**Kick-off: tracked robotic pool cleaner**

Our customer is a consumer brand that sells pool equipment through shops and online. It wants a corded, tracked robot that cleans private in-ground pools by itself. We build it under contract and the brand's name goes on it. Plan for 60,000 a year. It sells in the middle of the market, so cost matters at every step, but returns for leaks would cost more than they save.

**What it must do**
- Scrub and vacuum the floor and walls of pools up to 10 x 5 m and 2.5 m deep in one two-hour cycle, with no steering by the owner.
- Hold at least 2.5 litres of debris, or 1 kg of wet leaves. The owner empties it at the poolside in a minute, without tools and without touching the dirt.

**Limits**
- At most 500 mm long, 450 mm wide and 300 mm high, to suit the brand's carton and shelf.
- At most 7.5 kg dry, without cable.
- One person lifts it out by hand while it is still full of water: allow 150 N.
- It lives in chlorinated or salted water and dries in full sun.
- Electrical parts are sealed to IP68.

**What it connects to**
- The brand's existing poolside supply: 24 V DC, 180 W, keyed two-pin outlet. It has the start button, the timer and the overcurrent trip, and stands 3 m from the pool's edge.
- The robot is rated at 95 W, running with a clean filter.

**Who makes it**
Our plant and its regular suppliers mould plastics, rubber and foam, stamp, turn and cast metal, extrude, blow-mould, cut sheet, paint, weld plastics and assemble electronics. Motors, seals, connectors and fasteners come from catalogues.

# The design

**What the pool asks for**

A 10 x 5 m pool has 50 m² of floor and 30 m x 2.5 m = 75 m² of wall. At 10 m/min, two hours give 1,200 m of travel. A 242 mm brush then sweeps 290 m², a little over twice the 125 m². The rest is allowance for overlap and turns, so I need no map and no faster drive.

The loads are 150 N at the handle when the robot comes out full, 25 kPa of water pressure at 2.5 m, and a jammed brush.

**1. Flood the hull and seal one box**

The tub measures about 265 x 281 x 151 mm outside, or 11 litres. Sealed, it would lift about 110 N against a weight of 63 N, and the robot would float. So the hull floods. Both motors and the board share one box of glass-filled PBT, 216 x 80 mm inside its flange. Depth presses its cover onto the gasket: 0.0173 m² x 25 kPa = 430 N. Only two shafts and one cable socket pass the wall. Three foam floats trim the flooded robot to an estimated 4 N in water.

**2. Basket behind the pump, emptied from above**

- A filter bag underneath means turning over a wet machine.
- A basket stacked on the pump unit is too tall: 16 mm of floor, 126 mm of pump unit and 142 mm of basket make 284 mm, and the lid with its outlet duct needs about 60 more. The limit is 300.
- Side by side they fit in 440 mm of length.

Water enters a 150 x 37 mm slot in the floor, lifts a rubber flap, leaves its dirt in the basket and passes the meshes to the pump. It leaves through a duct under the lid. The basket holds about 3 litres. Its side and rear windows alone give 35,000 mm² of mesh. The lid opens 114 degrees and the basket lifts straight out. Its floor swings down 92 degrees when a tab is pulled, so the dirt drops out untouched.

**3. An axial pump**

I aim for about 13.5 m³/h at 6 kPa, an estimate to be tested. At 2,800 rpm the specific speed is 2,800 x √0.00375 / 0.61^0.75 = 248, which is axial territory; a radial wheel suits far lower values. The impeller is 70 mm across, with three blades and 1 mm of tip gap, directly on a 70 W brushless motor. Its axis leans 15 degrees rearward. The jet leaves upward, and its reaction presses the tracks onto floor or wall.

**4. One drive motor that also steers**

Two gearmotors would steer directly. The second adds 0.64 kg, another shaft seal and another motor bridge, and it would lie where the board now sits, so the box would grow. At this price I use one motor and lost motion.

Each front wheel is turned by a ring gear through one dog. The left dog sits in a pocket. The right one runs round outside its pocket and has 360 − 23 − 14 = 323 degrees free. At each reversal the left track therefore runs 323/360 x 400 = 359 mm while the right one waits. With tracks 351 mm apart, that swings the robot by up to 58 degrees. The pump rests meanwhile, so the tracks carry only about 4 N and slew easily, while the stretched right track's own drag should hold it still. On a wall the resting pump no longer presses the robot on; how it reverses there must be worked out.

The price is a zigzag without a map: successive turns go opposite ways, and a new bearing comes only from squaring up to a wall.

**5. Drive and brush in one gear train**

An 18-tooth pinion turns a 72-tooth ring gear at 4:1, so 100 rpm becomes 25 rpm and, with 400 mm per turn, 10 m/min. The brush axis lies inside the ring gear, so its pinion meshes there directly and needs no motor of its own. The brush's 7 mm hexagon shaft also carries the drive across to the right ring gear.

- **Torque:** 1.2 N m rated. The brush takes an estimated 0.4, which leaves 0.8 x 4 / 0.0637 = 50 N at the tracks. Grip runs out first: 4 N of weight and at most 13 N of jet press them on.
- **Teeth:** at the 2.2 N m current limit the force is 2.2 / 0.0135 = 163 N. The pinion's root sees 163 / (9 x 1.5 x 0.31) = 39 MPa, so the pinions are glass-filled PBT, which breaks at about 130 dry; fatigue in water is to be tested.
- **Cross shaft:** 2,200 / (0.19 x 7³) = 34 MPa, easy for 316 bar, which yields in shear at about 118.

The brush is 76 mm across with its axis 38 mm up: the tips just sweep the floor and the tracks carry the robot.

**6. Tracks without a tensioner**

Each TPU loop has 98 teeth and is moulded 4.9 mm short, then stretched on; how much tension creep leaves has to be measured. A tensioner would add moving parts in gritty water. The wheels run wet on acetal bushings over 20 mm stubs, with 0.3 mm of play and no seals to wear.

**7. Keeping water out at the shafts**

Each motor is screwed to a turned 316 flange. A 16 mm spigot centres the motor on the 8 x 18 x 7 double-lip seal. The steel nose goes through the wall and also gives motor heat to the water, which plastic would not do. Flat rubber washers are squeezed from 2 to 1.5 mm against fixed stops.

**8. Handle, cable and electronics**

The hand goes through a window about 184 mm wide in the front cover. The cover is held to the tub by four side screws, so 150 N is about 38 N each if shared evenly (the worst share is still to be calculated), and by four dowels.

The cable is 15 m long. With the supply beside the middle of a long side, 3 m to the edge, 7.1 m over the surface to a far corner and 2.5 m down make 12.6 m. From the middle of a short end the same route takes 15.8 m, and from a corner 16.7 m. That stays open: the cable must grow to at least 17 m, or the brand must confirm a place by the middle of a long side. With 2 x 1.5 mm² cores 15 m loses about 1.4 V at 4 A. Two toothed clamps take a pull before it reaches the plug. Inside the box, the board's three two-pin sockets differ, so no lead fits the wrong one. An accelerometer senses walls, and pump current tells a full filter.

**Making it**

- Injection moulding for nearly all plastic pieces; 60,000 a year pays for slides. ASA for the covers, which face the sun, ABS for the tub and ducts, glass-filled PP for the side frames, acetal for wheels and ring gears, PP for the basket so that PP mesh welds to it.
- Extruded and cut to length: brush core and intake skirts. The cross shaft is sawn from hexagon bar.
- Die-cut: gaskets, washers, basket seal, meshes.
- Pressed rubber: flaps and cable collar. Moulded foam: floats.
- Turned: the two flanges, with seal seat, pilot bore and thread in one chucking.
- Bought: motors, lip seals, socket and plugs, pins, nuts and 65 stainless screws.

**Putting it together**

1. Build both motors on their flanges, fit them and the board, close the box, leak-test it and add the impeller.
2. Fit skirts and drain flaps to the tub and lower in the motor unit.
3. Add the side frames with the brush between them, then pinions, bushings, gears, wheels, tracks, discs and caps.
4. Screw on the rear cover, lay in the bay frame, then fit nose and side shells.
5. Plug in and clamp the cable; fit impeller guard and cover, then the deck and collar.
6. Drop in the basket and pin on the lid.

For service, the deck comes off first, then the impeller cover. Wheel caps prise off to reach the wheel screws.

**Check against the brief**

| Target | Verdict |
|---|---|
| 500 x 450 x 300 mm | Met: 440 x 390 x 253 |
| 7.5 kg dry | Met: 6.4 kg |
| 2.5 litres | Met: about 3 |
| 1 kg of leaves; one-minute emptying | To be tested |
| 95 W, clean filter | Not shown: (2.9 + 0.8) A x 24 V = 89 W, but both currents are estimates and must be measured |
| 180 W supply | Met: 132 W with both motors at their current limits; the plug's key and pins must come from the brand |
| Floor and walls in two hours | Path length suffices, but 15 m of cable reaches everywhere only from about the middle of a long side, which stays open; coverage, turning and climbing to be tested |
| 150 N lift | To be tested on wet, aged parts |
| IP68 at 2.5 m | To be tested |
| Chlorine, salt and sun | To be tested, acetal above all; the latch springs must change from 304 to 316 |
| Brand's name on it | Not in the model yet; artwork to be asked for |
| Cost | Not costed |

Weak spots still open:
- The pump motor works at its 0.19 N m rating with a clean filter and, by estimate, at 0.23 with a full one. Its current limit and thermal cut-out protect it, but a motor rated for 0.23 must be found.
- Roughly a fifth of the pump's flow may come in past the cable notch and other gaps instead of through the basket. The notch needs a rubber seal.
- The deck flexes under the latch, so the basket seal keeps only about half of its 1.5 mm squeeze at the front. The deck's ribs must be deepened.

design.py (build123d, millimetres) builds the pieces and their assembly, and ends with product, the parts list, where each made piece names the folder of its shop programs. Its other words: bodies: what moves as one, the first standing still; joins: how the copies of a body hold; joints: a tree, each at 0 in the pose drawn; after: joints that move first; holds_by: the pair that keeps a setting, or hand, or load; stops: copies that meet at the end of a range; couples: gears, screws, belts and cables; followers: pushed along until they touch; rolls: how it runs on the floor; springs: their two ends; cables: drawn only; order: each copy with the way it comes from, and how far; show: about six seconds of the product at work; comes_out: pulls right out; along: threaded on before the wire is fixed; beside: lies by the product; pushed: stays until it is moved on; limbs: a latch, tab or flap that bends as part of its piece; yearly: how many are made in a year; spec: the ratings, loads, sizes and flows of such a product; drives: what moves each axis; tools: tool points with their payload. Part 1 of 4:

FILE: design.py
"""Tracked robotic pool cleaner. x runs across it (the cable enters on +x), y rearward from the front axle, z up from the floor."""

import math
from functools import cache

from build123d import *


WALL = 2.5
SEAM = 0.5  # gap between two covers
DRAFT, SHUT_DRAFT = 1.0, 3.0  # the second where a mould's halves shut on each other
CORNER_R = 1.3  # inside corners between walls
GATE_FLAT = 0.7  # a flat on a wheel's rim sinks the gate's stub below the track
SIDES = (1, -1)  # left, right

# Fasteners: thread-forming screws as (diameter, pilot, clearance hole, boss)
BIG = (4.2, 3.3, 4.5, 8.6)
MEDIUM = (3.5, 2.8, 3.8, 7.4)
SMALL = (2.9, 2.3, 3.2, 6.2)
PIN_D, PIN_LENGTH, PIN_TIGHT, PIN_FREE = 3, 10, 2.95, 3.25  # grooved hinge pins
LID_PIN_D, LID_PIN_LENGTH, LID_PIN_TIGHT, LID_PIN_FREE = 4, 22, 3.95, 4.25
HINGE_X = 62.4  # each of the lid's hinges has two lugs on the lid between three on the rear cover

# Tracks and wheels
TRACK_PITCH, TRACK_TEETH, FRONT_TEETH, REAR_TEETH = 10, 98, 40, 23
TRACK_X, TRACK_WIDTH, BAND, RIB_HEIGHT, LUG_HEIGHT = 156.5, 38, 3, 3.3, 3.5
FRONT_R, REAR_R = (n * TRACK_PITCH / math.tau for n in (FRONT_TEETH, REAR_TEETH))  # to the middle of the band
WHEELBASE = 330.3
FRONT_AXLE = (0, FRONT_R + BAND / 2 + RIB_HEIGHT)
REAR_AXLE = (WHEELBASE, REAR_R + BAND / 2 + RIB_HEIGHT)
WHEEL_X, DRUM_WIDTH, HUB_LENGTH, HUB_BORE, HUB_D = 157, 34.5, 27.6, 25, 30
STUB_D, STUB_END, STUB_PLAY = 20, 185, 0.3
KEY_WIDTH, KEY_HEIGHT, THRUST = 5, 3, 2
FRONT_CAP_SEAT, REAR_CAP_SEAT, CAP_HOOK_THICK, CAP_BARB = 55.5, 22, 1.7, 0.7
FRONT_HOOKS, REAR_HOOKS = (4, 54.3, 10), (2, 18.9, 6)  # of a cap: count, radius and width
TRACK_STRETCH = 1.005  # a track is moulded 4.9 mm short and stretched on

# Wet gears
MODULE, RING_TEETH, PINION_TEETH, GEAR_WIDTH, BACKLASH, ROOT_FILLET = 1.5, 72, 18, 9, 0.3, 0.35
GEAR_CENTRES = MODULE * (RING_TEETH - PINION_TEETH) / 2
HEX, JOURNAL_D, BUSH_D, BUSH_LENGTH, BUSH_X = 7, 14, 18, 14, 154.7
PINION_X, PINION_HUB, DRIVE_PINION_HUB = WHEEL_X + 0.2, 37.7, 43
BUSH_KEY = (3, 2.6)  # width and length of the key on a bush
DRIVE_AXIS = (GEAR_CENTRES, FRONT_AXLE[1])

# Steering. Each ring gear turns its wheel by one dog. The left dog sits in its wheel's pocket; the right one runs round outside the pocket, so that at
# each reversal the right track waits while the left one runs 359 mm, which swings the robot by up to 58 degrees. The pump rests meanwhile, and the
# stretched track's own drag (1.8 N) holds it against the 0.6 N of the turn. The robot crosses the pool in a zigzag, and takes a new bearing where it squares up to a wall
DOG_RADII, DOG_ARC, DOG_HEIGHT, POCKET_ARC, POCKET_AT = (30, 44), 14, 7, 23, 45
DELAY = 360 - POCKET_ARC - DOG_ARC

# Brush
BRUSH_R, BRUSH_LENGTH, FINS, FIN_STEP, TABS, SLIT = 38, 242, 8, 21, 20, 1.8  # each of two mats has 8 rows, 21 degrees apart, of 20 tabs; the slits are opened for the mould's steel
FIN_ROOT, FIN_TIP, SLIT_DEPTH = 2, 1.2, 11
FIN_WAVE = (0, 0, 1, 4, 8, 11, 12, 12, 12, 12, 12)  # degrees by which a row leads at each slit, from its end to the middle
SEAM_LOCKS, LOCK_PITCH, LOCK_LENGTH, LOCK_NECK, LOCK_HEAD = 8, 26, 3.2, 5, 8  # dovetails along one edge of a mat lock into the other mat
SPLINES, CORE_R, SPLINE_DEPTH, SPLINE_GAP, BEAD, MAT_SPLINE = 12, 17, 2.2, 4.6, 2, 2
CORE_LENGTH, MAT_LIP = BRUSH_LENGTH - 4, 4
BRUSH_ANGLE = -90 - math.degrees(math.acos((FRONT_AXLE[1] - BRUSH_R) / GEAR_CENTRES))  # the tips sweep the floor, and the tracks carry the robot
BRUSH_AXIS = (GEAR_CENTRES * math.cos(math.radians(BRUSH_ANGLE)), BRUSH_R)
CROSS_SHAFT = 270

# Tub and side frames
TUB_FLOOR, TUB_HALF, TUB_REAR, TUB_FRONT, TUB_RIM = 14, 132.5, 286, 5, 165
INTAKE = (-75, 75, 141, 178)
SKIRT_YS, SKIRT_LENGTH, SKIRT_THICK = (133, 186), 170, 2
DRAIN_XS, DRAIN_Y, STUD_D = (-45, 45), 232, 4
DRAIN_STUDS = ((-20, -17), (20, -17))
FRAME_X, FRAME_WALL, DISC_R, REAR_DISC_R = 146, 3, 61.5, 34.5
DOWEL_D, DOWEL_LENGTH, DOWEL_HOLE = 7, 3, 7.2  # frames, shells and nose are located in the tub's walls, and screwed from outside or above
DOWEL_SLOT, DOWEL_EASE, POST_PLAY = 2, 0.6, 1.4  # one round hole locates each of them; the far dowel stands in a slot, and the others are eased
FRAME_DOWELS, SHELL_DOWELS = ((150, 40), (244, 52)), ((138, 150), (238, 150))  # y, z
COVER_DOWELS = [(side * 113, z) for z in (91.5, 135) for side in SIDES]  # x, z
FRAME_SCREWS, FRAME_FOOT = ((139.5, 126), (139.5, 256)), 19  # x, y: from below, through the frame's lower rim
SHELL_SCREWS, EAR_Z = ((121.3, 126), (90, 273.5)), 168.5  # x, y: from above, into the bay frame
COVER_SCREWS, BRACKET_X = ((50, 145), (86, 152.5)), 146.3  # y, z: from the sides, under the shells
FRONT_RIBS, FRONT_RIB_TIP = (128.5, 141.5), -4.5  # stiffen the front wall round the nose's dowels
REAR_SCREWS = [(side * HINGE_X, z) for z in (160, 185) for side in SIDES]  # x, z
DECK_SCREWS = ((123, 108), (-123, 108))  # x, y
RIM_RAMP = ((-10, 140.5), (100, TUB_RIM))  # y, z: the rim falls toward the front
BACKREST = ((98, TUB_RIM), (80, 201))  # x, z: the rear wall stands higher, under the lid's hinges
WEB_NOTCH, WEB_NOTCH_Z = 2.6, 199  # width and floor of two notches in that wall, which locate the rear cover by its webs

# Bay frame: with the impeller cover and the lid's tray it roofs the tub, so that the pump draws through the intake and the basket
BAY_TOP, BAY_GAP = 190.6, 0.4
BAY_OUTSIDE = ((91.5, 18), (115.5, 123, 12), (106.5, 267, 24))
BAY_OPENING = ((92.5, 42.2, 15), (111, 123.5, 8), (102.3, 263.6, 20))
BAY_FRONT, BAY_SLOPE, BAY_TONGUES, TONGUE_WIDTH = 39.5, 19, (-35, 35), 16
WING_REAR, CABLE_NOTCH, CABLE_NOTCH_R = 121.3, (83, 65), 7  # the cable crosses the wing aslant, in one easy bend from its clamp to the collar
NOZZLE = ((43.5, BAY_TOP), (82, 212), (117.5, BAY_TOP))  # y, z: foot, crest and rear lip of the pump's outlet

# Skin: half sections of the lid at y, of the front cover at z, of a side shell at y and of the hand well at z
HOOD = {  # a shallow valley runs into the grille's notch, between two soft ridges that spread and fade toward the front
    60: ((0, 237), (28, 236.2), (52, 234.2), (63, 232.8), (73, 231.2), (85, 228.2), (97, 223), (112, 212), (124, 196), (134, 172)),
    120: ((0, 246), (26, 245), (48, 242.8), (58, 242.6), (68, 243), (80, 239.2), (94, 232.8), (111, 220.5), (128, 195.8), (136, 175)),
    180: ((0, 250.5), (24, 249.6), (43, 247.6), (53, 248.4), (62, 249.6), (74, 246), (89, 238.6), (106, 227), (121, 210), (135, 180)),
    240: ((0, 250.5), (22, 250.1), (39, 249.3), (48, 250.5), (56, 252.4), (68, 249.8), (83, 243.2), (97, 234.4), (108.4, 224.6), (134, 185)),
    305: ((0, 244), (20, 243.8), (36, 244), (45, 247.6), (53, 251), (65, 250.4), (77, 247.4), (88, 242.6), (98.7, 235.4), (132, 193)),
}
NOSE = {
    75: ((0, -55), (60, -49), (104, -35), (124, -17), (133, 15), (137, 60), (140, 115)),
    105: ((0, -55), (62, -49), (111, -34), (134, -14), (142, 16), (145, 60), (148, 115)),
    137: ((0, -48), (60, -41), (108, -25), (131, -7), (140, 20), (144, 60), (147, 115)),
    170: ((0, -41), (56, -34), (99, -19), (119, -3), (129, 23), (134, 62), (138, 115)),
    200: ((0, -37), (50, -31), (87, -17), (105, -1), (114, 26), (120, 64), (127, 115)),
    232: ((0, -33), (42, -28), (71, -15), (85, 3), (91, 30), (96, 66), (104, 115)),
}
FLANK = {
    -15: ((112, 154), (134, 152), (152, 151), (168, 150), (184, 148), (200, 145)),
    45: ((112, 180), (134, 170), (152, 161), (166, 153), (180, 144), (194, 133)),
    105: ((110, 206), (130, 191), (146, 175), (160, 158), (174, 138), (187, 112)),
    165: ((104, 222), (126, 204), (143, 183), (157, 160), (168, 134), (176, 105)),
    225: ((94, 232), (117, 217), (136, 195), (149, 169), (157, 140), (161, 105)),
    285: ((82, 243), (107, 229), (127, 208), (139, 181), (145, 148), (148, 105)),
    345: ((70, 251), (95, 238), (113, 217), (124, 189), (130, 152), (133, 105)),
}
WELL = {
    146: ((0, -1), (42, 1), (70, 6), (85, 5), (88.5, -12), (89, -45)),
    175: ((0, 26), (42, 26), (69, 24), (86, 14), (89.5, -10), (90, -45)),
    200: ((0, 39), (42, 39), (70, 37), (84.5, 24), (90, -2), (92, -45)),
    230: ((0, 45), (44, 45), (72, 43), (84, 30), (90.5, 2), (93, -45)),
}
BROW = ((-68, 176, 20), (-43, 200, 16), (-25, 214, 9), (-6, 223, 5), (22, 232, 4), (56, 238, 4), (125, 243, 4))  # y, z over the handle's middle, and the drop to its ends
BROW_SWEEP, BROW_SPAN = 29, 105
STERN = ((272, 262), (291, 228), (304, 199, 40), (316, 140), (319, 100))  # y, z in the middle
STERN_CENTRE = -340
LID_EDGE = ((66.4, 256), (101.4, 190.7), (138, 201.7, 300), (192, 213.2, 900), (279, 234.3), (330, 224.5))  # y, z
LID_SEAM = ((130.5, 98), (120.5, 190, 500), (99.5, 279))  # x, y along the side shell's top
SHELL_EDGE = ((0, 141, 3), (60, 133, 200), (134, 121, 150), (258, 126, 40), (330, 164))  # y, z
FENDER = ((120, -4), (178, 1, 8), (176, 110, 300), (163, 215), (163, 335))  # x, y
CHEEK_EDGE = ((-70, 84.7), (-14, 85.4, 8), (2, 130, 20), (2.6, 146), (96.5, 166), (99.8, 189.6), (65, 255))  # y, z
SHIELD = ((0, 96, 500), (84, 104, 45), (119, 168, 6), (111, 179), (98, 200), (98, 215))  # x, z
WINDOW = ((0, 148, 450), (92, 156, 17), (92, 188, 5), (0, 203, 330))  # x, z
GRIP_EDGE = ((0, -17, 270), (160, 34))  # x, y behind the handle
HANDLE_FOOT = ((0, 205.4, 330), (96, 189.2, 20), (107, 182), (130, 182))  # x, z: the arch that its front lip stands on
HANDLE_END, HANDLE_END_WAY, HANDLE_EDGE_R = (111, -1, 188.5), (6, 10, -7), 5  # its ends roll down into the cheeks, flush with them, and are cut square to the skin
HANDLE_TIP = 183.8  # a flat under each end sinks the gate
HANDLE_SCREWS = ((55, 206), (-55, 206))  # x, z
DECK_TOP, WELL_FLOOR, REAR_HALF = 222, 151.5, 99
CHEEK_TOP, DISH_Z, DISH_HALF = 227.5, 217, 47  # the finger dish under the latch
COLLAR_AT, COLLAR_D, COLLAR_HOLE, CABLE_D = (79, 59), 34, 28, 10  # either plug passes the hole, and the collar is slit
FLOAT_LENGTH, FLOAT_D, FLOAT_AT = 100, 55, (226, 120)

# Lid
LID_FRONT = 76.2
LID_HINGE, LID_OPEN, LUG, LUG_R, LUG_PLAY = (290, 229), 114, 4, 4.5, 0.4
LID_LUG_XS = (HINGE_X - 1.5 * LUG - LUG_PLAY, HINGE_X + LUG / 2 + LUG_PLAY)
HINGE_HALF = 2.5 * LUG + 2 * LUG_PLAY
GRILLE_HALF, GRILLE_FRONT, GRILLE_SEAT, GRILLE_SLOPE, GRILLE_LENGTH = 47, 219, 248.4, 5, 60
GRILLE_WINDOW, GRILLE_BARBS, GRILLE_HOOK = (-41, 41, 5, 54), (17, 42), 8.6
TRAY_Z, TRAY_FRONT, TRAY_REAR, DUCT_FRONT, DUCT_HALF = BAY_TOP + 0.4, 84, 265.2, 80, 47
SEAL_THICK, SEAL_GROOVE, SEAL_SQUEEZE = 5, 0.5, 1.5  # foam between the tray and the basket's mouth
DUCT_SCREWS, DUCT_POST_TOP = ((62, 146), (-62, 146), (62, 228), (-62, 228)), 228
LATCH_PIVOT, LATCH_LIFT, HOOK_X, CATCH_Y, CATCH_Z = (71, 231), 12, 31, 75.3, 213.6
CATCH_RAKE = 16  # square to the line from the pivot, so that a pull on the lid does not open the latch
SPRING_AT, SPRING_SEAT, SPRING_FITTED = (53, 89), 218.5, 13
SPRING_D, SPRING_WIRE, SPRING_FREE, SPRING_COILS = 7, 0.6, 20, 6

# Basket
BASKET_FRONT, BASKET_REAR, BASKET_WIDE, BASKET_NARROW = 125, 256, 109, 82
BASKET_SEAT, BASKET_FOOT, BASKET_TOP, BASKET_DRAFT = 24, 34, 166, 0.6
BASKET_MOUTH = ((88, 141, 6), (68, 242, 6))  # x, y: the opening in the frame's top
RIM_CREST, RIM_LIP = ((85, 134, 10), (74, 247, 14)), 3  # x, y: the white rim's walls lean in to this outline, which the lid's seal meets
RIM_NOTCHES = ((10, 4, BASKET_FRONT), (17.5, 10, BASKET_REAR))  # half width, height and wall: under the handle's pivots; tongues of the frame fill them
RIM_SCREWS = ((96.5, 135), (-96.5, 135), (74, 246.5), (-74, 246.5))
BAIL_Z, BAIL_LENGTH, BAIL_WIDTH, BAIL_THICK, BAIL_GRIP = 182.5, 102.6, 9, 3.6, 7.6
BAIL_YS = (129.8, 251.2)  # inner faces of the handle's arms
PANE_LOW, PANE_HIGH, PANE_HALF, TONGUE_HALF, TONGUE_TOP, MESH = 42, 160, 90, 14, 56, 0.3
SIDE_PANE, REAR_PANE_HALF, PANE_RIB = (141, 236), 66, 4
FLOOR_HINGE, FLOOR_LUG_X, FLOOR_LUG_R = (259.5, BASKET_FOOT), 67, 3.3
LAP, LAP_GAP, FOOT_TAPER = 3, 0.15, 5  # the floor laps into the frame all round, and its tapered foot finds the bay
TAB_HALF, TAB_THICK, TAB_TOP, TAB_LIFT, BARB_TOP = 9, 2.2, 67, 7, 53
FINGER_POCKET, FINGER_DEPTH = (-11, 11, TONGUE_TOP + 3, 84), 7.5  # behind the tab's tip
CHIMNEY, CHIMNEY_TOP, FLAP_THICK = (-78, 78, 138, 181), 62, 1.5
FLAP_STUDS = ((-55, 144.3), (0, 144.3), (55, 144.3))

# Motor unit, in its own frame: the origin on the drive axis, z along the pump's axis
LEAN = 15
BOX_HALF, BOX_FRONT, BOX_REAR, BOX_BOTTOM, BOX_TOP, BOX_WALL = 108, -28, 52, -28, 50, 3
BOX_FLANGE, BOX_DRAFT, COVER_THICK, GASKET_THICK, GASKET_GROOVE = 8.5, 0.6, 3.5, 2, 1.5
SIDE_SCREWS = [(x, y) for x in range(-102, 103, 51) for y in (BOX_FRONT - 4.5, BOX_REAR + 4.5)]
END_SCREWS = [(side * (BOX_HALF + 4.5), 25) for side in SIDES]
BOX_SCREWS = SIDE_SCREWS + END_SCREWS
BOX_MOUNTS, MOUNT_X = ((12, -22), (42, -8)), 121
FLANGE_D, COLLAR_THICK, FLANGE_LENGTH, NOSE_D, NOSE_PITCH, RELIEF_D, RELIEF_WIDTH = 47, 4, 15, 25, 1.5, 22.7, 2.5
PILOT_D, PILOT_LENGTH, SEAL_D, SEAL_WIDTH, CHAMFER = 16, 3, 18, 7, 0.5  # a motor's spigot centres it on the seal
SEAL_Z = FLANGE_LENGTH - SEAL_WIDTH - CHAMFER
MOTOR_PCD, MOTOR_HOLE, MOTOR_SINK, WASHER_D, WASHER_BORE = 39, 3.2, 6.8, 32, 22.5
SHAFT_D, NUT_THICK, WASHER_SQUEEZED = 8, 4, 1.5
STOP_RING = (18.5, 20.9)  # radii of the ring round the pump's washer, which leaves the rubber room to spread
DRIVE_FACE, DRIVE_LENGTH, DRIVE_SHAFT_END, DRIVE_HEX = 98.5, 68, 130.3, 16.5
PUMP_AT, PUMP_D, PUMP_LENGTH = (0, 10), 54, 60
PUMP_FACE = BOX_TOP - WASHER_SQUEEZED - COLLAR_THICK
COVER_TOP = BOX_TOP + COVER_THICK
IMPELLER_D, IMPELLER_Z, IMPELLER_HUB, BLADES, BLADE_ARC, BLADE_RISE, BLADE_THICK, BLADE_EDGE = 70, 76, 16, 3, 90, 9.5, 2.2, 0.9
SHAFT_FLAT, GUARD_TOP, TIP_GAP = 3, 98, 1
GUARD_POSTS = [(x, y) for x in (-38, 38) for y in (-29, 29)]  # from the pump's axis
SOCKET_AT, SOCKET_D, CABLE_Z = (-80, 32), 20, 68
CLAMPS, CLAMP_SPAN, CLAMP_BITE, CLAMP_TOOTH = ((-80, 0, 0), (70, -15, -60)), 22, 1.3, 1.2  # x, y, angle: one by the plug, one under the collar to take a pull
BOARD_AT, BOARD_Z, BOARD_SIZE, BOARD_THICK = (-67, 15), -11, (70, 62), 1.6
SOCKETS = {"supply": (-17, 24, 3.96), "drive": (14, 24, 2.5), "pump": (19, -17, 3)}  # x, y, pitch of the board's three two-pin sockets; no plug fits another's
BOARD_HOLES = [(x, y) for x in (-30.5, 30.5) for y in (-26.5, 26.5)]
UNIT = Pos(0, *DRIVE_AXIS) * Rot(-LEAN, 0, 0)


# ---------------------------------------------------------------- features

def tan(degrees):
    return math.tan(math.radians(degrees))


def polar(r, degrees):
    return r * math.cos(math.radians(degrees)), r * math.sin(math.radians(degrees))


def spot(axis, u, v, w):
    """The point w along an axis; u and v are the two other coordinates in the order x, y, z."""
    return Vector({"x": (w, u, v), "y": (u, w, v), "z": (u, v, w)}[axis])


def rect(u0, u1, v0, v1, r=0):
    return [(u0, v0, r), (u1, v0, r), (u1, v1, r), (u0, v1, r)]


def symmetric(half):
    """The whole outline from its half on u >= 0."""
    return [*half, *((-p[0], *p[1:]) for p in half[::-1] if p[0])]


def grown(points, by):
    """A closed outline of corners (u, v) or (u, v, radius), moved outward."""
    ring = [Vector(p[0], p[1]) for p in points]
    turn = math.copysign(1, sum(a.cross(b).Z for a, b in zip(ring, ring[1:] + ring[:1])))
    out = []
    for k, p in enumerate(points):
        a, b = (ring[k] - ring[k - 1]).normalized(), (ring[(k + 1) % len(ring)] - ring[k]).normalized()
        moved = ring[k] + Vector(a.Y + b.Y, -a.X - b.X) * (turn * by / (1 + a.dot(b)))
        r = p[2] if len(p) > 2 else 0
        out.append((moved.X, moved.Y, r and max(r + by * math.copysign(1, turn * a.cross(b).Z), 0.3)))
    return out


def closed(corners):
    """A wire through corners, each one point or the three points of an arc."""
    edges = []
    for corner, following in zip(corners, corners[1:] + corners[:1]):
        if len(corner) == 3:
            edges.append(Edge.make_three_point_arc(*corner))
        edges.append(Edge.make_line(corner[-1], following[0]))
    return Wire(edges)


def outline(axis, points, w, grow=0):
    """The sketch of a closed outline with rounded corners."""
    points = grown(points, grow)
    ring, corners = [spot(axis, u, v, w) for u, v, _ in points], []
    for k, (p, (_, _, r)) in enumerate(zip(ring, points)):
        a, b = (ring[k - 1] - p).normalized(), (ring[(k + 1) % len(ring)] - p).normalized()
        half = math.acos(a.dot(b)) / 2
        reach = r / math.tan(half)
        corners.append((p + a * reach, p + (a + b).normalized() * (r / math.sin(half) - r), p + b * reach) if r else (p,))
    return closed(corners)


def around(axis, circles, w, grow=0):
    """The sketch of a band drawn taut round circles (u, v, radius), listed anticlockwise."""
    leaves = [math.atan2(b[1] - a[1], b[0] - a[0]) - math.acos((a[2] - b[2]) / math.dist(a[:2], b[:2])) for a, b in zip(circles, circles[1:] + circles[:1])]
    corners = []
    for k, (u, v, r) in enumerate(circles):
        arc = (leaves[k] - leaves[k - 1]) % math.tau
        corners.append([spot(axis, u + (r + grow) * math.cos(t), v + (r + grow) * math.sin(t), w) for t in (leaves[k - 1] + arc * f for f in (0, 0.5, 1))])
    return closed(corners)


def prism(axis, points, start, end, draft=0, grow=0, sketch=outline):
    """An outline extruded from start to end; it has its size at start and narrows by the draft."""
    first = sketch(axis, points, start, grow)
    if not draft:
        return Solid.extrude(Face(first), spot(axis, 0, 0, end - start))
    return Solid.make_loft([first, sketch(axis, points, end, grow - abs(end - start) * tan(draft))], ruled=True)


def turned(axis, profile, at=(0, 0)):
    """A profile of (radius, height) revolved about an axis through at."""
    section = Face(Wire.make_polygon([spot(axis, at[0] + r, at[1], w) for r, w in profile]))
    return Solid.revolve(section, 360, Axis(spot(axis, *at, 0), spot(axis, 0, 0, 1)))


def peg(axis, at, d, start, end, draft=0):
    """A round post or hole, d across at start."""
    return turned(axis, [(0, start), (d / 2, start), (d / 2 - abs(end - start) * tan(draft), end), (0, end)], at)


def boss(axis, at, screw, mouth, root):
    """A drafted, cored screw boss with a lead-in at its mouth."""
    way, hole, r, lean = math.copysign(1, root - mouth), screw[1] / 2 + 0.05, screw[3] / 2, abs(root - mouth) * tan(0.6)
    return turned(axis, [(hole + 0.4, mouth), (r, mouth), (r + lean, root), (hole - lean, root), (hole, mouth + 0.6 * way)], at)


def pilot(axis, at, screw, mouth, floor):
    """The blind hole of a thread-forming screw, with a lead-in."""
    way, hole, lean = math.copysign(1, floor - mouth), screw[1] / 2 + 0.05, abs(floor - mouth) * tan(0.6)
    return turned(axis, [(0, mouth), (hole + 0.4, mouth), (hole, mouth + 0.6 * way), (hole - lean, floor), (0, floor)], at)


def dowel(axis, at, shoulder, root):
    """A drafted, cored post whose spigot stands in a hole of the tub."""
    way, r, bore, lean = math.copysign(1, root - shoulder), DOWEL_D / 2, 2.15, abs(root - shoulder) * tan(0.6)
    tip, post = shoulder - way * DOWEL_LENGTH, BIG[3] / 2
    return turned(axis, [(bore + 0.05, tip), (r - 0.6, tip), (r - 0.03, tip + 0.6 * way), (r, shoulder), (post, shoulder), (post + lean, root), (bore - lean, root)], at)


def rib(axis, points, low, high, pull, root):
    """A flat lug or rib between low and high on axis. Its faces are drafted both ways along pull from root."""
    third = next(a for a in "xyz" if a not in (axis, pull))
    reach = min(150, (high - low) / 2 / tan(0.6) - 10)
    lean = reach * tan(0.6)
    wedge = [(low + lean, root - reach), (high - lean, root - reach), (high, root), (high - lean, root + reach), (low + lean, root + reach), (low, root)]
    return prism(axis, points, low - 1, high + 1) & prism(third, wedge if axis < pull else [p[::-1] for p in wedge], -400, 400)


def span(side, near, far):
    """The low and high end of a stretch on the left (1) or right (-1) side."""
    return sorted((side * near, side * far))


def join(*features):
    add([solid for feature in features for solid in feature.solids()])


def cut(*features):
    add([solid for feature in features for solid in feature.solids()], mode=Mode.SUBTRACT)


def keep(feature):
    add(feature, mode=Mode.INTERSECT)


def rounded_off(body, where, r=CORNER_R):
    """A body whose sharp edges are rounded where their middles pass the test."""
    body = body.solid()
    normals = lambda edge: [face.normal_at(edge @ 0.5) for face in body.faces() if edge in face.edges()]
    return body.fillet(r, [edge for edge in body.edges() if where(edge @ 0.5) and Vector.dot(*normals(edge)) < 0.9])


def lofted(rows, axis, inset, foot):
    """A smooth body through rows of points across axis, set in by inset; foot gives the corners that close each section."""
    count, run, wires = len(rows[0]), [0.0], []
    for k in range(1, count):
        run.append(run[-1] + sum((row[k] - row[k - 1]).length for row in rows) / len(rows))
    for i, row in enumerate(rows):
        curve, points = Edge.make_spline(row, parameters=run), []
        for k, p in enumerate(row):
            normal = curve.tangent_at(p).cross(rows[min(i + 1, len(rows) - 1)][k] - rows[max(i - 1, 0)][k]).normalized()
            normal -= axis * normal.dot(axis)
            points.append(p - normal * (inset / normal.length**2))
        back = [points[-1], *foot(points[-1], points[0]), points[0]]
        wires.append(Wire([Edge.make_spline(points, parameters=run), *(Edge.make_line(a, b) for a, b in zip(back, back[1:]))]))
    return Solid.make_loft(wires)


def across(half):
    return [(-u, v) for u, v in half[:0:-1]] + list(half)


def hexagon(flats):
    return [polar(flats / math.sqrt(3), 60 * k) for k in range(6)]


def toothed(count, root, tip, root_width, tip_width, phase=0.5):
    """The outline of a wheel with straight-flanked teeth; with phase 0.5 a gap lies at angle 0."""
    corners = ((root, -root_width), (tip, -tip_width), (tip, tip_width), (root, root_width))
    return [polar(r, 360 * (k + phase) / count + math.degrees(width / 2 / r)) for k in range(count) for r, width in corners]


def involute(teeth, root, tip, fatter, z, inner):
    """The outline of a 20 degree spur gear with a tooth at angle 0 and filleted roots; inner: the hollow of a ring gear, whose roots lie at tip."""
    pitch = MODULE * teeth / 2
    base = pitch * math.cos(math.radians(20))
    unrolled = lambda r: math.sqrt((r / base) ** 2 - 1) - math.acos(base / r)
    half = lambda r: math.degrees((math.pi * MODULE / 2 + fatter) / 2 / pitch + unrolled(pitch) - unrolled(max(r, base)))
    low, high, corner = (root, tip - ROOT_FILLET, tip) if inner else (root + ROOT_FILLET, tip, root)
    radii = [max(low, base) + (high - max(low, base)) * f for f in (0, 0.2, 0.55, 1)]
    land = half(corner) + math.degrees(ROOT_FILLET / corner) * (-1 if inner else 1)
    edges, ends = [], []
    for k in range(teeth):
        for side in (-1, 1):
            at = lambda r, angle: Vector(*polar(r, 360 * k / teeth + side * angle), z)
            flank, sharp, foot = [at(r, half(r)) for r in radii], at(corner, half(corner)), at(corner, land)
            start = flank[-1] if inner else at(low, half(low))
            edges += [Edge.make_spline(flank), Edge.make_three_point_arc(start, sharp + (start + foot - sharp * 2) * 0.3, foot)]
            if low < base:
                edges.append(Edge.make_line(start, flank[0]))
            ends += ([flank[0], foot] if inner else [foot, flank[-1]])[::-side]
    return Wire(edges + [Edge.make_line(a, b) for a, b in zip(ends[1::2], ends[2::2] + ends[:1])])


def gear_teeth(teeth, root, tip, fatter, width, inner=False):
    """Stands on z = 0 and narrows upward by its draft."""
    lean = width * tan(0.6)
    return Solid.make_loft([involute(teeth, root - k * lean, tip - k * lean, fatter + (1 - 2 * k) * lean, k * width, inner) for k in (0, 1)], ruled=True)


def in_robot(y, z):
    """y and z in the robot of a point of the motor unit."""
    p = (UNIT * Pos(0, y, z)).position
    return p.Y, p.Z


# ---------------------------------------------------------------- the skin, from which the covers are cut

@cache
def hood(inset=0):
    rows = [[Vector(x, y, z) for x, z in across(half)] for y, half in HOOD.items()]
    return lofted(rows, Vector(0, 1, 0), inset, lambda *ends: [Vector(p.X, p.Y, 120 - inset) for p in ends])


@cache
def nose(inset=0):
    rows = [[Vector(x, y, z) for x, y in across(half)] for z, half in NOSE.items()]
    return lofted(rows, Vector(0, 0, 1), inset, lambda *ends: [Vector(p.X, 170 + inset, p.Z) for p in ends])


@cache
def flank(inset=0):
    rows = [[Vector(x, y, z) for x, z in half] for y, half in FLANK.items()]
    return lofted(rows, Vector(0, 1, 0), inset, lambda a, b: [Vector(a.X, a.Y, 90 - inset), Vector(40 - inset, a.Y, 90 - inset), Vector(40 - inset, a.Y, b.Z)])


@cache
def brow(inset=0):
    """All that lies under the arched top of the handle."""
    rows = [[Vector(x, y + BROW_SWEEP * (x / BROW_SPAN) ** 2, z - drop * (x / BROW_SPAN) ** 2) for y, z, drop in BROW[::-1]] for x in range(-180, 181, 90)]
    return lofted(rows, Vector(1, 0, 0), inset, lambda a, b: [Vector(a.X, -100 - inset, a.Z - 1), Vector(a.X, -100 - inset, 40 - inset), Vector(a.X, b.Y, 40 - inset)])


@cache
def well(grow=0):
    rows = [[Vector(x, y, z) for x, y in across(half)] for z, half in WELL.items()]
    bowl = lofted(rows, Vector(0, 0, 1), grow, lambda *ends: [Vector(p.X, -70 - grow, p.Z) for p in ends])
    return bowl & prism("z", rect(-150, 150, -100, 100), WELL_FLOOR - grow, 260)


@cache
def stern(inset=0):
    """All that lies ahead of the rear face, which is an arc in plan."""
    axis = Axis((0, STERN_CENTRE, 0), (0, 0, 1))
    section = Face(outline("x", [*STERN, (-100, STERN[-1][1]), (-100, STERN[0][1])], 0, -inset))
    return Solid.revolve(section.rotate(axis, -45), 90, axis)


def under_lid(grow=0):
    return prism("x", [*LID_EDGE, (330, 100), (20, 100), (20, LID_EDGE[0][1])], -220, 220, grow=grow)


def cheek_zone(grow=0):
    return prism("x", [*CHEEK_EDGE, (-70, CHEEK_EDGE[-1][1])], -220, 220, grow=grow)


def ahead_of_grip(grow=0):
    return prism("z", symmetric([*GRIP_EDGE, (160, -90)]), 235, 140, draft=1.5, grow=grow)


def over_shell_edge(inset=0, draft=SHUT_DRAFT):
    return prism("x", [*SHELL_EDGE, (330, 275), (0, 275)], 200, -200, draft=-draft, grow=-inset - 25 * tan(draft))


def fender(inset=0):
    return prism("z", [*FENDER, (20, 335), (20, -12)], 95, 270, grow=-inset)


def tub_half(z):
    return TUB_HALF + (z - TUB_FLOOR) * tan(DRAFT)


def tub_rear(z):
    return TUB_REAR + (z - TUB_FLOOR) * tan(DRAFT)


def tub_front(z):
    return TUB_FRONT - (z - 66) * tan(DRAFT)


def under_rim(up=0):
    """All that lies under the tub's rim, or under a face that far above it."""
    return prism("x", [(-10, -10), (320, -10), (320, TUB_RIM), *RIM_RAMP[::-1]], -160, 160, grow=up)


@cache
def tub_body(grow=0, top=200):
    """The tub as a solid: drafted walls, and a hollow in front for the brush."""
    plan = [(-TUB_HALF, 0, 0), (TUB_HALF, 0, 0), (TUB_HALF, TUB_REAR, 22), (-TUB_HALF, TUB_REAR, 22)]
    side = [(16, TUB_FLOOR, 5), (15, 46, 30), (TUB_FRONT, 66, 30), (tub_front(230), 230), (320, 230), (320, TUB_FLOOR)]
    return prism("z", plan, TUB_FLOOR - 10, top, -DRAFT, grow - 10 * tan(DRAFT)) & prism("x", side, -150, 150, grow=grow)


# ---------------------------------------------------------------- covers

def window(grow=0):
    return prism("y", symmetric(WINDOW), -60, 40, 0.7, grow + 0.3)


def grip_pocket(grow=0):
    """The hollow of the handle bar, under the white handle."""
    half = [(0, WINDOW[3][1] + 1.8, WINDOW[3][2]), (WINDOW[2][0], WINDOW[2][1] + 1.8), (WINDOW[2][0], 250)]
    return prism("y", symmetric(half), -60, 40, 0.6, grow) & ahead_of_grip(grow - WALL)


def handle_zone(grow=0):
    """Where the handle is let into the nose."""
    over_foot = prism("y", symmetric([*HANDLE_FOOT, (HANDLE_FOOT[-1][0], 250)]), -60, 40, SHUT_DRAFT, grow + 1.4)
    zone = (over_foot & ahead_of_grip(grow)).solid()
    for side in SIDES:
        at, way = ((side * x, y, z) for x, y, z in (HANDLE_END, HANDLE_END_WAY))
        zone = zone.split(Plane(at, z_dir=way).offset(grow), Keep.BOTTOM)
    return zone


GRIP_FACES = (-2, 1.5)  # y of the flats that the handle's screws clamp


def bracket_x(y):
    """The inner face of the nose's bracket."""
    return BRACKET_X + (y - COVER_SCREWS[0][0]) * tan(0.6)


def cheek_z(y):
    (y0, z0), (y1, z1) = CHEEK_EDGE[3:5]
    return z0 + (y - y0) * (z1 - z0) / (y1 - y0)


def bracket_section(y):
    x, z = bracket_x(y), cheek_z(y)
    return [(134, z + 5.5), (x + WALL, z - 4), (x + WALL, z - 17), (x, z - 17), (x, z - 5.4), (137.5, z + 0.1), (134, z + 0.1)]


def bracket(side):
    """Hangs from the cheek's edge, under the side shell"""
    ends = (COVER_SCREWS[0][0] - 8, COVER_SCREWS[1][0] + 7)
    return Solid.make_loft([outline("y", [(side * x, z) for x, z in bracket_section(y)], y) for y in ends], ruled=True) - nose(WALL / 2)


@cache
def make_front_cover():
    with BuildPart() as cover:
        join(nose(0), nose(-1) & prism("y", symmetric(SHIELD), -70, 30, -DRAFT))  # with the raised shield round the window
        keep(cheek_zone())
        cut(nose(WALL))
        sleeve = [WINDOW[0], WINDOW[1], (WINDOW[2][0], 245)]
        join(prism("y", symmetric(sleeve), -60, 40, 0.7, WALL + 0.3) & ahead_of_grip() & nose(WALL / 2))
        cut(window(), grip_pocket())
        for x, z in HANDLE_SCREWS:
            join(peg("y", (x, z), 12.6, GRIP_FACES[1] + 2, GRIP_FACES[0], DRAFT))
            cut(peg("y", (x, z), 9.6, GRIP_FACES[1], 10), peg("y", (x, z), 10, GRIP_FACES[0], -12), peg("y", (x, z), BIG[2], -12, 10))
        keep(deck_room(WALL + 0.1))
        cut(handle_zone(SEAM) - nose(WALL + 0.3))
        for x, z in COVER_DOWELS:
            join(dowel("y", (x, z), tub_front(z + BIG[3] / 2), -50) & nose(WALL / 2))
        for side in SIDES:
            join(bracket(side))
            cut(*(peg("x", at, BIG[2], *span(side, BRACKET_X - 1, BRACKET_X + 4)) for at in COVER_SCREWS))
    return cover.part


NOSE_FLOAT_REAR = FRONT_RIB_TIP - 0.4


@cache
def make_nose_float():
    """Closed-cell foam, shut in between the front cover, its posts and the tub"""
    half = COVER_DOWELS[0][0] - BIG[3] / 2 - 0.5
    with BuildPart() as block:
        join(prism("y", rect(-half, half, 85.6, WINDOW[1][1], 3), NOSE_FLOAT_REAR, -60, 0.7))
        keep(nose(WALL + 0.4))
        cut(window(WALL + 0.3))
        cut(prism("y", rect(-65, 65, 96, 126, 8), NOSE_FLOAT_REAR, -34, 2))  # trims the flooded robot to a weight of 4 N
    return block.part


@cache
def handle_body(inset=0):
    """The nose under the brow, with the edge between the two rounded."""
    body = (nose(inset) & brow(inset) & prism("z", rect(-160, 160, -90, 40), 160, 240)).solid()
    skin, top = (max(body.faces().filter_by(GeomType.BSPLINE), key=key) for key in (lambda face: -face.center().Z, lambda face: face.center().Z))
    return body.fillet(HANDLE_EDGE_R - inset, [edge for edge in top.edges() if edge in skin.edges()])


@cache
def make_handle():
    with BuildPart() as handle:
        join(handle_body() & handle_zone())
        cut(handle_body(WALL), prism("x", [(-20, 170), (10, 170), (10, HANDLE_TIP + 30 * tan(0.6)), (-20, HANDLE_TIP)], -130, 130))
        for x, z in HANDLE_SCREWS:  # each boss is tied to the top by a rib
            tie = rib("x", [(-7, z + 2.8), (-9, z + 16), (-30, z + 16), (-30, z + 2.8)], x - 1.3, x + 1.3, "y", -30)
            join(*(feature & brow(WALL / 2) & nose(WALL / 2) for feature in (boss("y", (x, z), BIG, GRIP_FACES[0], -40), tie)))
    return handle.part


def deck_pad(inset=0):
    """The raised cheeks beside the latch."""
    side = [(30, 200), (95, 200), (95, CHEEK_TOP), (58, CHEEK_TOP), (30, DISH_Z - 1)]
    return prism("z", rect(-62, 62, 30, 95), DISH_Z - 5, CHEEK_TOP + 1, 20, -inset) & prism("x", side, -80, 80, grow=-inset)


def finger_dish(grow=0):
    section = symmetric([(DISH_HALF, DISH_Z, 3), (DISH_HALF + 5, DISH_Z + 20)])
    return prism("y", section, 20, 90, grow=grow) & prism("z", rect(-70, 70, 10, CATCH_Y + 2 * grow), DISH_Z - 5, DISH_Z + 18, -0.6)


def deck_top(y):
    return DECK_TOP + (y - COLLAR_AT[1]) * tan(0.6)


def under_deck(inset):
    return prism("x", [(-90, 60), (140, 60), (140, deck_top(140) - inset), (-90, deck_top(-90) - inset)], -200, 200)


def deck_room(inset):
    return brow(inset) & under_deck(inset)


def deck_plan(grow=0):
    return prism("z", symmetric(DECK_PLAN), 190, 230, -0.6, grow)


DECK_PLAN = ((0, CATCH_Y + WALL), (61, CATCH_Y + WALL, 3), (64, 113, 5), (94.4, 113), (94.4, 81.5), (135, 81.5), (135, -40))
DECK_SEAT = TUB_RIM + WALL  # its two legs stand on the bay frame
DECK_LEG = ((93, DECK_TOP), (96.5, DECK_TOP), (117, 195), (117.8, DECK_SEAT + 1), (115.3, DECK_SEAT + 1), (114.5, 194.1), (94.9, DECK_TOP - 2), (93, DECK_TOP - 2))
DECK_FOOT = ((115.4, 100.2), (127.5, 100.2, 3), (127.5, 114, 3), (115.4, 114))
DECK_TONGUE, DECK_TONGUE_RAMP = ((65.5, -2), (79, 1.8), (79, 8), (65.5, 8)), 30  # x, y: two tongues hook the well's floor under the window's sill
DECK_RIB, DECK_RIB_FOOT = ((38, 43), (93.5, 106)), 207  # x, y: two ribs carry the latch's pull to the well and the legs


def catch_z(y):
    return CATCH_Z + (y - CATCH_Y) * tan(CATCH_RAKE)


@cache
def make_deck():
    with BuildPart() as deck:
        plan, roof = deck_plan(), deck_room(WALL / 2) + deck_pad(WALL / 2)
        join(deck_room(0) & nose(0) & plan, deck_pad() & plan)
        cut(deck_room(WALL), deck_pad(WALL))
        join(well(WALL) & deck_room(WALL / 2), finger_dish(WALL) & plan & roof)
        join(*(prism("z", [(side * x, y, 0.85) for x, y in DECK_RIB], CHEEK_TOP, DECK_RIB_FOOT, 0.6, sketch=around) & roof for side in SIDES))
        cut(well(0), finger_dish(), ahead_of_grip(SEAM))
        raked = prism("x", [(70, catch_z(70)), (82, catch_z(82)), (82, 230), (70, 230)], -50, 50)
        join(prism("z", rect(-42, 42, CATCH_Y, CATCH_Y + WALL), DISH_Z - 1, CATCH_Z - 1) & raked)  # the ledge that the hooks catch under
        for side in SIDES:
            cut(prism("z", rect(*span(side, HOOK_X - 1, HOOK_X + LUG + 1), 60, CATCH_Y), DISH_Z - WALL, DISH_Z + 1))
            cut(prism("z", rect(*span(side, HOOK_X - 2, HOOK_X + LUG + 5), 70, 82), DECK_TOP + 1, CHEEK_TOP + 1, -DRAFT))
            leg = [(side * x, z) for x, z in DECK_LEG]
            join(prism("y", leg, 100, 114) & prism("x", [(101.3, DECK_TOP + 1), (112.4, DECK_TOP + 1), (113.3, DECK_SEAT), (100.4, DECK_SEAT)], -150, 150))
            join(prism("z", [(side * p[0], *p[1:]) for p in DECK_FOOT], DECK_SEAT, DECK_SEAT + WALL))
            join(prism("z", [(side * x, y) for x, y in DECK_TONGUE], WELL_FLOOR - WALL, WELL_FLOOR, DECK_TONGUE_RAMP))
            join(*(prism("z", rect(side * x - 0.9, side * x + 0.9, 76.5, 80), DECK_TOP - 1, top, 0.6) for x, top in ((67, 231), (73, 230), (79, 228.5), (85, 226.5), (91, 224))))
        cut(peg("z", COLLAR_AT, COLLAR_HOLE, 210, 230), *(peg("z", at, BIG[2], DECK_SEAT - 1, DECK_SEAT + 4) for at in DECK_SCREWS))
    return deck.part


def shell_body(inset=0):
    return flank(inset) & over_shell_edge(inset) & fender(inset) & stern(inset)


def inboard_of_shell():
    """What a side shell leaves free: the lid and the basket's way, the front cover, and the tub."""
    return [
        prism("z", [(20, -30), (118, -30), (118, 60), (130.4, 90), *LID_SEAM, (REAR_HALF + SEAM, 340), (20, 340)], 80, 280),
        nose(-SEAM) & cheek_zone(SEAM),
        nose(-SEAM) & prism("z", rect(100, 160, -30, 9), 130, 160),
        tub_body(SEAM, TUB_RIM + 1),
    ]


@cache
def make_left_shell():
    with BuildPart() as shell:
        join(shell_body())
        cut(shell_body(WALL))
        for neighbour in inboard_of_shell():
            cut(neighbour)
        for y, z in SHELL_DOWELS:
            join(dowel("x", (y, z), tub_half(z + BIG[3] / 2), 175) & flank(WALL / 2))
        for x, y in SHELL_SCREWS:  # ears that reach over the tub's rim
            root, lean = 160, (160 - x - BIG[3] / 2) * tan(0.6)
            ear = rib("z", [(x - 5, y - 5, 4.5), (root, y - 7.5), (root, y + 7.5), (x - 5, y + 5, 4.5)], EAR_Z - lean, EAR_Z + WALL + lean, "x", root)
            join(ear & flank(WALL / 2))
            cut(peg("z", (x, y), BIG[2], EAR_Z - 1, EAR_Z + WALL + 1))
    return shell.part


@cache
def make_right_shell():
    with BuildPart() as shell:
        add(mirror(make_left_shell(), Plane.YZ, mode=Mode.PRIVATE))
    return shell.part


SIDE_FLOAT_X = 135.6


@cache
def make_side_float():
    """Closed-cell foam in the left shell only: with the lid's float it bears the gearmotor, so that the robot sinks level"""
    with BuildPart() as trim:
        join(prism("x", [(108, 129, 4), (250, 131, 4), (256, 178, 8), (150, 174, 8), (136, 167.2, 8), (108, 167, 8)], SIDE_FLOAT_X, 165, 2))
        keep(flank(WALL + 1.2))
        cut(*(peg("x", at, BIG[3] - 0.5, 130, 180, -0.6) for at in SHELL_DOWELS))
    return trim.part


def rear_body(inset=0):
    return stern(inset) & over_shell_edge(inset - 3, 0)


def rear_zone(grow=0):
    return prism("y", rect(-REAR_HALF, REAR_HALF, 120, 230.5), 270, 330, grow=grow)


def swung(point, pivot, degrees):
    """Where a point (y, z) comes to lie when the front of its piece is lifted about the pivot."""
    y, z = point[0] - pivot[0], point[1] - pivot[1]
    cos, sin = polar(1, degrees)
    return pivot[0] + y * cos + z * sin, pivot[1] - y * sin + z * cos


def at_hinge(*points):
    """Corners measured from the lid's pin."""
    return [(LID_HINGE[0] + y, LID_HINGE[1] + z, *r) for y, z, *r in points]


LUG_BACK = at_hinge((LUG_R + 0.1, 2.2), (-8.3, 15.4))  # the face of a lid's lug that meets its stop
LID_STOP = [swung([a + (b - a) * f for a, b in zip(*LUG_BACK)], LID_HINGE, LID_OPEN) for f in (0.68, 1.04)]


def lug_slots(side):
    """Slots for the lid's lugs; their floors stop the open lid."""
    slot = [*at_hinge((-12, -5.6), (4.2, -5.3)), *LID_STOP, *at_hinge((18, 9), (-12, 9))]
    return [rib("x", slot, *span(side, x - LUG_PLAY - 0.1, x + LUG + LUG_PLAY + 0.1), "y", LID_HINGE[0] - 12) for x in LID_LUG_XS]

@cache
def make_rear_cover():
    y = LID_HINGE[0]
    with BuildPart() as cover:
        join(rear_body() & rear_zone())
        for side in SIDES:  # hinge forks, cored out under their slots
            fork = at_hinge((-LUG_R, LUG_R + 0.1, 4), (2, LUG_R, 4), (8, 2.1), (17.4, 1.3), (17.4, -1.7), (5, -29), (-LUG_R, -4))
            under = at_hinge((0, -8.8), (5, -8.6), (13, -3.9), (20, -1.3), (20, -32), (0, -30))
            pockets = [rib("x", under, *span(side, x - 0.6, x + LUG + 0.6), "y", y + 20) for x in LID_LUG_XS]
            join(rib("x", fork, *span(side, HINGE_X - HINGE_HALF, HINGE_X + HINGE_HALF), "y", y - 0.5).cut(*pockets))
        cut(rear_body(WALL), tub_body(SEAM, TUB_RIM + 1))
        low, top = REAR_SCREWS[0][1], WEB_NOTCH_Z
        for side in SIDES:  # webs lead the hinges' load to the screws
            web = [*at_hinge((-LUG_R, 1), (25, 1.4)), (y + 25, low), (tub_rear(low) + 0.8, low), (tub_rear(top) + 0.8, top + 0.3), (y - LUG_R, top + 0.6)]
            web = rib("x", web, *span(side, HINGE_X - 1.3, HINGE_X + 1.3), "y", y + 25) & stern(WALL / 2)
            join(web.cut(*(peg("y", at, BIG[3] - 1, 280, 325) for at in REAR_SCREWS)))
            cut(*lug_slots(side), peg("x", LID_HINGE, LID_PIN_TIGHT, *span(side, HINGE_X - HINGE_HALF - 0.4, HINGE_X + HINGE_HALF + 1)))
        for x, height in REAR_SCREWS:
            join(boss("y", (x, height), BIG, tub_rear(height + BIG[3] / 2), 325) & stern(WALL / 2))
    return cover.part


# ---------------------------------------------------------------- lid

GRILLE_PLACE = Pos(0, GRILLE_FRONT, GRILLE_SEAT) * Rot(-GRILLE_SLOPE, 0, 0)


def grille_recess(grow=0):
    floor = [(GRILLE_FRONT - 20, GRILLE_SEAT + 20 * tan(GRILLE_SLOPE)), (GRILLE_FRONT + 90, GRILLE_SEAT - 90 * tan(GRILLE_SLOPE)), (GRILLE_FRONT + 90, 270), (GRILLE_FRONT - 20, 270)]
    return prism("z", rect(-GRILLE_HALF, GRILLE_HALF, GRILLE_FRONT, GRILLE_FRONT + 85, 8), 225, 265, -2, grow - 0.5) & prism("x", floor, -80, 80, grow=grow)


def grille_window():
    x0, x1, y0, y1 = GRILLE_WINDOW
    return prism("z", rect(x0, x1, GRILLE_FRONT + y0, GRILLE_FRONT + y1, 5), 228, 256)


def hinge_notch(side):
    y, z = LID_HINGE
    return prism("z", rect(*span(side, HINGE_X - HINGE_HALF - LUG_PLAY, HINGE_X + HINGE_HALF + LUG_PLAY), y - 7, y + 9), z - 5, z + 20, -SHUT_DRAFT)


def lid_body(inset=0):
    return hood(inset) & stern(inset)


@cache
def make_lid():
    z = LID_HINGE[1]
    with BuildPart() as lid:
        join(lid_body())
        cut(under_lid())
        cut(lid_body(WALL))
        join(grille_recess(WALL) & lid_body(WALL / 2))
        cut(grille_recess(), grille_window())
        hooks_end = GRILLE_PLACE * prism("z", rect(-60, 60, -10, 70), 0.1 - GRILLE_HOOK, -1)
        for side in SIDES:  # pads that the grille's hooks catch under
            join(*(prism("z", rect(*span(side, GRILLE_WINDOW[1], GRILLE_WINDOW[1] + 2.2), at - 7, at + 4), 247, 225, 0.6) & hooks_end for at in (GRILLE_FRONT + y for y in GRILLE_BARBS)))
        cut(prism("z", rect(-80, 80, 50, LID_FRONT), 225, 250))
        for at in DUCT_SCREWS:
            join(boss("z", at, BIG, DUCT_POST_TOP, 255) & hood(WALL / 2))
        for side in SIDES:  # hinge lugs
            cut(hinge_notch(side))
            lug = [*at_hinge((-LUG_R, -LUG_R, 4), (LUG_R, -LUG_R, 4)), (*LUG_BACK[0], 3), LUG_BACK[1], *at_hinge((-14, 15.5), (-13.8, 4))]
            gusset = at_hinge((-3, -2), (-12.5, 26), (-48.1, 26), (-48, 17))
            root = at_hinge((-14.3, 3.8), (-8, 3.8), (-8, 26), (-14.7, 26))
            for x in LID_LUG_XS:
                join(rib("x", gusset, *span(side, x + 0.6, x + LUG - 0.6), "z", z + 26) & lid_body(WALL / 2), rib("x", lug, *span(side, x, x + LUG), "z", z))
                join(rib("x", root, *span(side, x - 0.3, x + LUG + 0.3), "z", z + 26) & lid_body(WALL / 2))
            cut(peg("x", LID_HINGE, LID_PIN_FREE, *span(side, LID_LUG_XS[0] - 1, LID_LUG_XS[1] + LUG + 1)))
    return lid.part


@cache
def make_grille():
    """Lies on z = 0 with its front edge on y = 0."""
    x0, x1, y0, y1 = GRILLE_WINDOW
    with BuildPart() as grille:
        with BuildSketch():
            with Locations((0, SEAM + GRILLE_LENGTH / 2)):
                RectangleRounded(2 * (GRILLE_HALF - SEAM), GRILLE_LENGTH, 7.5)
            with Locations((0, (y0 + y1) / 2)):
                RectangleRounded(x1 - x0 - 10, y1 - y0 - 4, 5, mode=Mode.SUBTRACT)
        extrude(amount=WALL)
        opening = prism("z", rect(x0 + 4, x1 - 4, y0 + 1, y1 - 1), -1, 4)
        for k in range(1, 6):  # nested U-shaped louvres
            louvre = rect(x0 + 5 + 6 * k, x1 - 5 - 6 * k, -30, y1 - 2 - 6 * k, max(17 - 2.5 * k, 3))
            join((prism("z", louvre, 0, WALL, grow=1) - prism("z", louvre, -1, 4, grow=-1)) & opening)
        join(prism("z", rect(-1, 1, y0, y1), 0, WALL))
        for side in SIDES:
            for y in GRILLE_BARBS:  # snap hooks, each under a window that forms its barb
                cut(prism("z", rect(*span(side, x1 - 0.8, x1 + 1.3), y - 3.5, y + 3.5), -1, 4))
                tip = -GRILLE_HOOK - 4
                hook = [(x1 - 1.7, WALL), (x1 - 0.3, WALL), (x1 - 0.15, -GRILLE_HOOK), (x1 + 0.7, -GRILLE_HOOK), (x1 + 0.7, -GRILLE_HOOK - 0.4), (x1 - 0.5, tip), (x1 - 1.5, tip)]
                join(rib("y", [(side * x, z) for x, z in hook], y - 3, y + 3, "z", 0))
    return grille.part


CHANNEL = ((DUCT_HALF, DUCT_FRONT - 5), (DUCT_HALF, 122), (GRILLE_HALF + WALL, 205), (GRILLE_HALF + WALL, 277.5, 6))


def channel(inset=0):
    """Its foot is set back, so that it swings past the deck."""
    ramp = [(TRAY_FRONT, TRAY_Z), (TRAY_REAR, TRAY_Z), (290, 220), (290, 270), (DUCT_FRONT + 0.7 - 0.55 * inset, 270), (DUCT_FRONT, NOZZLE[1][1] - 4)]
    return prism("z", symmetric(CHANNEL), TRAY_Z - 5, 262, -0.6 if inset else 0.6, 0.4 - 1.3 * inset) & prism("x", ramp, -80, 80, grow=-inset)


def duct_inlet():
    """Takes the nozzle of the impeller cover."""
    crest, lip = NOZZLE[1:]
    side = [(70, TRAY_Z - 1), (lip[0] + 2, TRAY_Z - 1), (lip[0] + 2, crest[1] + 0.5), (70, crest[1] + 0.5)]
    return prism("x", side, -60, 60) & prism("z", symmetric(CHANNEL), TRAY_Z - 5, 262, -0.6, 0.4 - 1.3 * WALL)


TRAY = ((58.5, TRAY_FRONT, 3), (59.5, 118), (114.5, 118, 6), (105.4, TRAY_REAR - 0.2, 22))
SEAL_OUTSIDE, SEAL_INSIDE = grown(symmetric(RIM_CREST), 1.7), grown(symmetric(RIM_CREST), -4.3)
SEAL_LOW = TRAY_Z + SEAL_GROOVE - SEAL_THICK
BLEED_AT, BLEED_D = (0, 232), 3  # lets the basket's air out through the duct; while the pump runs, clean water leaks back by it


@cache
def make_lid_duct():
    """Its tray shuts the bay and the basket's mouth; it leads the water to the grille and carries the latch"""
    y, z = LATCH_PIVOT
    with BuildPart() as duct:
        join(channel() & hood(WALL + 0.2))
        cut(grille_recess(WALL + 0.2))
        join(prism("z", symmetric(TRAY), TRAY_Z, TRAY_Z + WALL))
        cut(channel(WALL), duct_inlet())
        cut(peg("z", BLEED_AT, BLEED_D, TRAY_Z - 1, TRAY_Z + WALL + 1))
        cut(prism("z", SEAL_OUTSIDE, TRAY_Z, TRAY_Z + SEAL_GROOVE, grow=0.3) - prism("z", SEAL_INSIDE, TRAY_Z, TRAY_Z + SEAL_GROOVE, grow=-0.3))
        for at in DUCT_SCREWS:
            join(peg("z", at, 14, DUCT_POST_TOP, TRAY_Z + 1, -1))
            cut(peg("z", at, 9.2, DUCT_POST_TOP - WALL, TRAY_Z - 1, -1), peg("z", at, BIG[2], DUCT_POST_TOP - 4, DUCT_POST_TOP + 1))
        for side in SIDES:
            seat = (side * SPRING_AT[0], SPRING_AT[1])
            join(peg("z", seat, 8, SPRING_SEAT, TRAY_Z + 1, -0.6), peg("z", seat, 4, SPRING_SEAT, SPRING_SEAT + SPRING_PEG, 4))
            cut(peg("z", seat, 3.6, SPRING_SEAT - 2, TRAY_Z - 1, -0.6))
            arm = [(y - 3.4, z - 3.6, 3), (DUCT_FRONT + 1.3, z - 6), (DUCT_FRONT + 1.3, z + 3.2), (y - 3.3, z + 3.2, 3)]
            join(rib("x", arm, *span(side, HOOK_X + LUG + LUG_PLAY, HOOK_X + LUG + LUG_PLAY + 3), "z", z))
            cut(peg("x", LATCH_PIVOT, PIN_FREE, *span(side, HOOK_X, HOOK_X + 12)))
    return duct.part


def make_basket_seal():
    """Self-adhesive foam under the tray: no dirt passes over the basket's mouth"""
    with BuildPart() as seal:
        with BuildSketch():
            add(Face(outline("z", SEAL_OUTSIDE, 0)))
            add(Face(outline("z", SEAL_INSIDE, 0)), mode=Mode.SUBTRACT)
        extrude(amount=SEAL_THICK)
    return seal.part


@cache
def make_lid_float():
    """Closed-cell foam on the left posts of the duct"""
    with BuildPart() as block:
        join(prism("z", [(50.6, 122, 3), (112, 122, 6), (105, 244, 12), (50.6, 244, 3)], TRAY_Z + WALL, 250, DRAFT))
        keep(hood(WALL + 6))
        cut(*(peg("z", at, 13.5, DUCT_POST_TOP, end, -1) for at in DUCT_SCREWS[::2] for end in (TRAY_Z, 255)))
    return block.part


SPRING_PEG = (SPRING_FITTED - (SPRING_AT[1] - LATCH_PIVOT[0]) * tan(LATCH_LIFT)) / 2 - 0.25  # two pegs meet at the end of the latch's travel


@cache
def make_latch():
    z = LATCH_PIVOT[1]
    seat = SPRING_SEAT + SPRING_FITTED
    with BuildPart() as latch:
        paddle = [(54, 229.5), (56.3, 229.5), (56.6, 232.3), (74, 235.8), (74, 238.3), (54.2, 234.3, 2)]
        join(prism("x", paddle, -70, 70) & prism("z", symmetric([(54, 53, 3), (63.5, 74.5)]), 225, 242, 2))
        for side in SIDES:
            hook = [(63, 234.5), (74, 236.5), (74.8, 233), *((y, catch_z(y) - 0.2) for y in (CATCH_Y - 0.2, CATCH_Y + 1.7)), (CATCH_Y + 1.7, CATCH_Z - 0.6), (74.3, 209), (69.5, 209)]
            join(rib("x", hook, *span(side, HOOK_X, HOOK_X + LUG), "z", z))
            cut(peg("x", LATCH_PIVOT, PIN_TIGHT, *span(side, HOOK_X - 1, HOOK_X + LUG + 1)))
            x = side * SPRING_AT[0]
            tail = [(71, 236), (74, seat), (SPRING_AT[1] + 4, seat), (SPRING_AT[1] + 4, seat + WALL), (75.5, seat + WALL), (73.5, 237)]
            join(rib("x", tail, x - 4, x + 4, "z", seat + 1), peg("z", (x, SPRING_AT[1]), 4, seat, seat - SPRING_PEG, 4))
            join(peg("z", (x, SPRING_AT[1] - 6), 3, seat + 1, 245, 1) & hood(WALL))  # rests under the lid
    return latch.part


def make_latch_spring():
    with BuildPart() as spring:
        with BuildSketch():
            Circle(SPRING_D / 2)
            Circle(SPRING_D / 2 - SPRING_WIRE, mode=Mode.SUBTRACT)
        extrude(amount=SPRING_FITTED)
    return spring.part


# ---------------------------------------------------------------- chassis

SHELF = ((0, -57, 330), (102, -31, 40), (122, -14), (122.5, TUB_FRONT + 1))
SHELF_Z, COMB_Z = 82.5, 77
MOUNT_POST_D = 13.4


def under_shelf(up):
    return prism("x", [(-90, 60), (30, 60), (30, SHELF_Z + up + 0.6), (-90, SHELF_Z + up - 0.9)], -180, 180)


def box_mounts():
    return [in_robot(*at) for at in BOX_MOUNTS]
